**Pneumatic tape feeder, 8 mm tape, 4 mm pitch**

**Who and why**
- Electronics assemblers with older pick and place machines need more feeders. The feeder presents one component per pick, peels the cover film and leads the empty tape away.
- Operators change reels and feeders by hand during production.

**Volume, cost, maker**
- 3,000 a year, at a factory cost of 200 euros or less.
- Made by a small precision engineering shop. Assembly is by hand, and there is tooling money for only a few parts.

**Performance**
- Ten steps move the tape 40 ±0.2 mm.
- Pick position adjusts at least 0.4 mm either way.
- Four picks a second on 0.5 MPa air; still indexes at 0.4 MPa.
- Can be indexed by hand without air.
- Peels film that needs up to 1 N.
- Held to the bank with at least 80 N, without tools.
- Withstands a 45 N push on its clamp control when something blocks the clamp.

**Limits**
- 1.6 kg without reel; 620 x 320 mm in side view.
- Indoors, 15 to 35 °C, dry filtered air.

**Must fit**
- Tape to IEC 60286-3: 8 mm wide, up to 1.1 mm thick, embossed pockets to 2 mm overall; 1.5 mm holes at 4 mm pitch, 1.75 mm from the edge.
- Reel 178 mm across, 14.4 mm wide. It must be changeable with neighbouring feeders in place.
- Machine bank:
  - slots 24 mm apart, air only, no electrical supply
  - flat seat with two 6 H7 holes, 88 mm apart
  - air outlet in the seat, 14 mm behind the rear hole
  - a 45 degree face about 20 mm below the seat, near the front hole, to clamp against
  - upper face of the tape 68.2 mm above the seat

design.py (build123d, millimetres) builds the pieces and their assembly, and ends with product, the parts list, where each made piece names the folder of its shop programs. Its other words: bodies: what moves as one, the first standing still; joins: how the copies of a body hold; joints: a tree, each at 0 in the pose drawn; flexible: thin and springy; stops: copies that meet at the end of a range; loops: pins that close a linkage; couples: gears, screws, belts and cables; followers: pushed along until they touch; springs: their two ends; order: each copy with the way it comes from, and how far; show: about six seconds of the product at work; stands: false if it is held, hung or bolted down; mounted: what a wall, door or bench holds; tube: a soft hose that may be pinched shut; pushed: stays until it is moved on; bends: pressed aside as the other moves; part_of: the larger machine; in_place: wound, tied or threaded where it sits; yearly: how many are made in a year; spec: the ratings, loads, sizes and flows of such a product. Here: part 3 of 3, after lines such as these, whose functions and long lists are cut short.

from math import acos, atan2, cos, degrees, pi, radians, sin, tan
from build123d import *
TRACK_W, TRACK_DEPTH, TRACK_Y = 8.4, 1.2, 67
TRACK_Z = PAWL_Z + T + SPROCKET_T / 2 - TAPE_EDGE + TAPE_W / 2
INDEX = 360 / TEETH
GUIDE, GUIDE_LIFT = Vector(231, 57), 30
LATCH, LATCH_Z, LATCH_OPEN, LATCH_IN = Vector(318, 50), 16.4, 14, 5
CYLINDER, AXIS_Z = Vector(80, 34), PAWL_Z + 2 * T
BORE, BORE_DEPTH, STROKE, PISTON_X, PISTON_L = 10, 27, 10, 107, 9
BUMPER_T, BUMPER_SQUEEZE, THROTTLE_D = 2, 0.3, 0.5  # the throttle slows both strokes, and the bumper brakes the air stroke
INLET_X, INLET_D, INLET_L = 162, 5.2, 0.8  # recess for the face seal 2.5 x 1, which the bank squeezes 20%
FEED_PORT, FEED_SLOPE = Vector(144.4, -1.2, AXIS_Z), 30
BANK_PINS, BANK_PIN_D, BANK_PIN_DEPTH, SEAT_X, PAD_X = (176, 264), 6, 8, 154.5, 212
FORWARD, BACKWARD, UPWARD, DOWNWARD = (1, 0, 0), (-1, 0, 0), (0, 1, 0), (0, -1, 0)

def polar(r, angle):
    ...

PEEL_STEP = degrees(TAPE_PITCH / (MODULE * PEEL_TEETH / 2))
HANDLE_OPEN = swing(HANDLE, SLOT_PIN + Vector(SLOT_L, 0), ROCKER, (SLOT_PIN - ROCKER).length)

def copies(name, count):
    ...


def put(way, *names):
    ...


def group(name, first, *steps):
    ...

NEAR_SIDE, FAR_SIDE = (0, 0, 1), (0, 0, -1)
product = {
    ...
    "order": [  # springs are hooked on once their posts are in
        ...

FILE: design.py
        group("cylinder", "Cylinder block-1", put(BACKWARD, "Cylinder bracket-1"), put(BACKWARD, *copies("Bracket screw", 2)), put(DOWNWARD, "Gasket-1"), put(DOWNWARD, "Barb fitting-1"),
              put(FORWARD, "@piston"), put(FORWARD, "@cap"), put(FORWARD, *copies("Cap screw", 2), "Lock nut-1"), put(FORWARD, "Rod end-1")),
        group("swing lever", "Swing lever-1", put(NEAR_SIDE, "Spring stud-1", "Long rivet-1"), put(NEAR_SIDE, "Feed pawl-1"), put(NEAR_SIDE, "Feed pawl spring-1"),
              put(BACKWARD, "Pawl clip-1")),
        group("drive", "Manual lever-1", put(NEAR_SIDE, "Lever roller-1"), put(NEAR_SIDE, "Roller rivet-1"), put(FAR_SIDE, "Feed link-1"),
              put(NEAR_SIDE, "@swing lever"), put(FAR_SIDE, "Link rivet-1", "Link rivet-2"), put(NEAR_SIDE, "Return spring-1")),
        put(FAR_SIDE, "@wheel"), put(FAR_SIDE, "Wheel shim-1", "Stop pawl-1"), put(FAR_SIDE, "Pawl bush-1"),
        put(FAR_SIDE, "Pawl screw-1", "Stop pawl spring-1"), put(FAR_SIDE, "@drive"), put(FAR_SIDE, "Pawl stop-1", "Cap washer-3", "Pivot screw-1", "Peel link-1"),
        put(NEAR_SIDE, "@cylinder"), put(NEAR_SIDE, "Pivot screw-2"), put(FAR_SIDE, "Stop screw-1", "Shaft screw-1", "Rod screw-1", "Link guide-1"), put(NEAR_SIDE, "Lock nut-2"),
        *[put(-polar(1, FEED_SLOPE), c) for c in ("Gasket-2", "Barb fitting-2")], {"put": ["Air tube-1"], "in_place": "threaded"},
        group("peel arm", "Peel arm-1", put(NEAR_SIDE, "Clutch sleeve-1", "Spring stud-2"), put(FAR_SIDE, "Peel pin-1")),
        put(NEAR_SIDE, "@peel arm"), put(NEAR_SIDE, "Peel spring-1"),
        group("pinch roller", "Pinch roller-1", put(NEAR_SIDE, "One-way clutch-2")), group("peel roller", "Peel roller-1", put(NEAR_SIDE, "One-way clutch-1")),
        group("pinch lever", "Pinch lever-1", put(NEAR_SIDE, "Pinch stud-1", "Film scraper-1"), put(NEAR_SIDE, *copies("Scraper screw", 2)),
              put(FAR_SIDE, *copies("Scraper nut", 2)), put(FORWARD, "Pinch spring-1")),
        put(BACKWARD, "@pinch lever"), put(NEAR_SIDE, "Pinch pivot-1"), put(NEAR_SIDE, "@pinch roller"), put(NEAR_SIDE, "@peel roller"),
        put(NEAR_SIDE, *copies("Cap washer", 2)), put(NEAR_SIDE, *copies("Roller screw", 2)),
        group("tension arm", "Tension arm-1", put(NEAR_SIDE, "Film idler-2", "Spring stud-3"), put(NEAR_SIDE, "Idler rivet-1")),
        put(NEAR_SIDE, "@tension arm"), put(NEAR_SIDE, "Film idler-1"), put(NEAR_SIDE, "Idler pin-1", "Tension spring-1"),
        put(NEAR_SIDE, "Tape keeper-1", "Side cover-1"), put(NEAR_SIDE, *copies("Keeper screw", 2), *copies("Cover screw", 3)),
        put(DOWNWARD, "Film guard-1"), put(DOWNWARD, "Guard screw-1"),
        group("guide", "Tape guide-1", put(UPWARD, "Shutter-1"), put(UPWARD, *copies("Shutter stud", 2)), put(FAR_SIDE, "Shutter spring-1")),
        put(UPWARD, "Tape spring-1"), put(UPWARD, "Leaf screw-1"), put(NEAR_SIDE, "Latch spring-1"),
        put(UPWARD, "@guide"), put(NEAR_SIDE, "Guide pin-1"), put(DOWNWARD, "Guide clip-1"),
        put(NEAR_SIDE, "Guide latch-1"), put(NEAR_SIDE, "Latch screw-1"),
        group("clamp", "Hook-1", put(FAR_SIDE, "Hook pin-1", "Hook roller-1"), put(FAR_SIDE, "Roller bush-1"), put(FAR_SIDE, "Bush screw-1"),
              put(NEAR_SIDE, "Toggle link-1"), put(FAR_SIDE, "Hook rivet-1"),
              put(NEAR_SIDE, "Clamp plate-1"), put(NEAR_SIDE, "Toggle rivet-1"), put(FAR_SIDE, "Clamp rod-1"), put(NEAR_SIDE, "Rod rivet-2"), put(FAR_SIDE, "Rocker-1"),
              put(FAR_SIDE, "Rod rivet-1"), put(NEAR_SIDE, "Slot pin-1")),
        put(NEAR_SIDE, "Clamp spring-1"), put(NEAR_SIDE, "@clamp"), put(NEAR_SIDE, "Pivot screw-3", "Film idler-3", "Handle-1"), put(NEAR_SIDE, "Rocker screw-1", "Handle screw-1"),
        group("reel holder", "Reel plate-1", put(NEAR_SIDE, *copies("Reel post", 2))), put(FAR_SIDE, "@reel holder"), put(FAR_SIDE, *copies("Plate screw", 3)),
    ],
    "show": [
        {"move": {"handle": HANDLE_OPEN}, "seconds": 0.8}, {"move": {"latch": -LATCH_OPEN}, "seconds": 0.2}, {"move": {"guide": GUIDE_LIFT}, "seconds": 0.5},
        {"move": {"guide": 0}, "seconds": 0.5}, {"move": {"latch": 0, "handle": 0}, "seconds": 0.8},
        *[step for k in (1, 2, 3, 4) for step in (
            {"move": {"piston": STROKE}, "seconds": 0.4}, {"move": {"piston": 0, "sprocket": -INDEX * k, "peel roller": PEEL_STEP * k}, "seconds": 0.4})],
    ],
    "spec": {
        "size": [553, 288, 21], "grams": 1370, "bar": 5,
        "mates": [["Body-1", "tape track 8", [225, TRACK_Y, TRACK_Z], UPWARD], ["Body-1", "feeder bank seat", [BANK_PINS[1], 0, AXIS_Z], DOWNWARD],
                  ["Body-1", "feeder bank air outlet", [INLET_X, 0, AXIS_Z], DOWNWARD]],
        "work": [{"drive": "piston", "by": "fluid", "out": "swing lever", "travel": 15, "newtons": 150, "rated": 39},
                 {"drive": "handle", "by": "hand", "out": "hook", "travel": 20}],
        "loads": [{"in": "Cylinder block-1", "bar": 5}, {"joint": "handle", "newtons": 45}],
        "flows": [{"of": "air", "bar": 5, "in": [INLET_X, 2, AXIS_Z], "out": [PISTON_X - 1, CYLINDER.Y, AXIS_Z], "bore": THROTTLE_D}],
    },
}
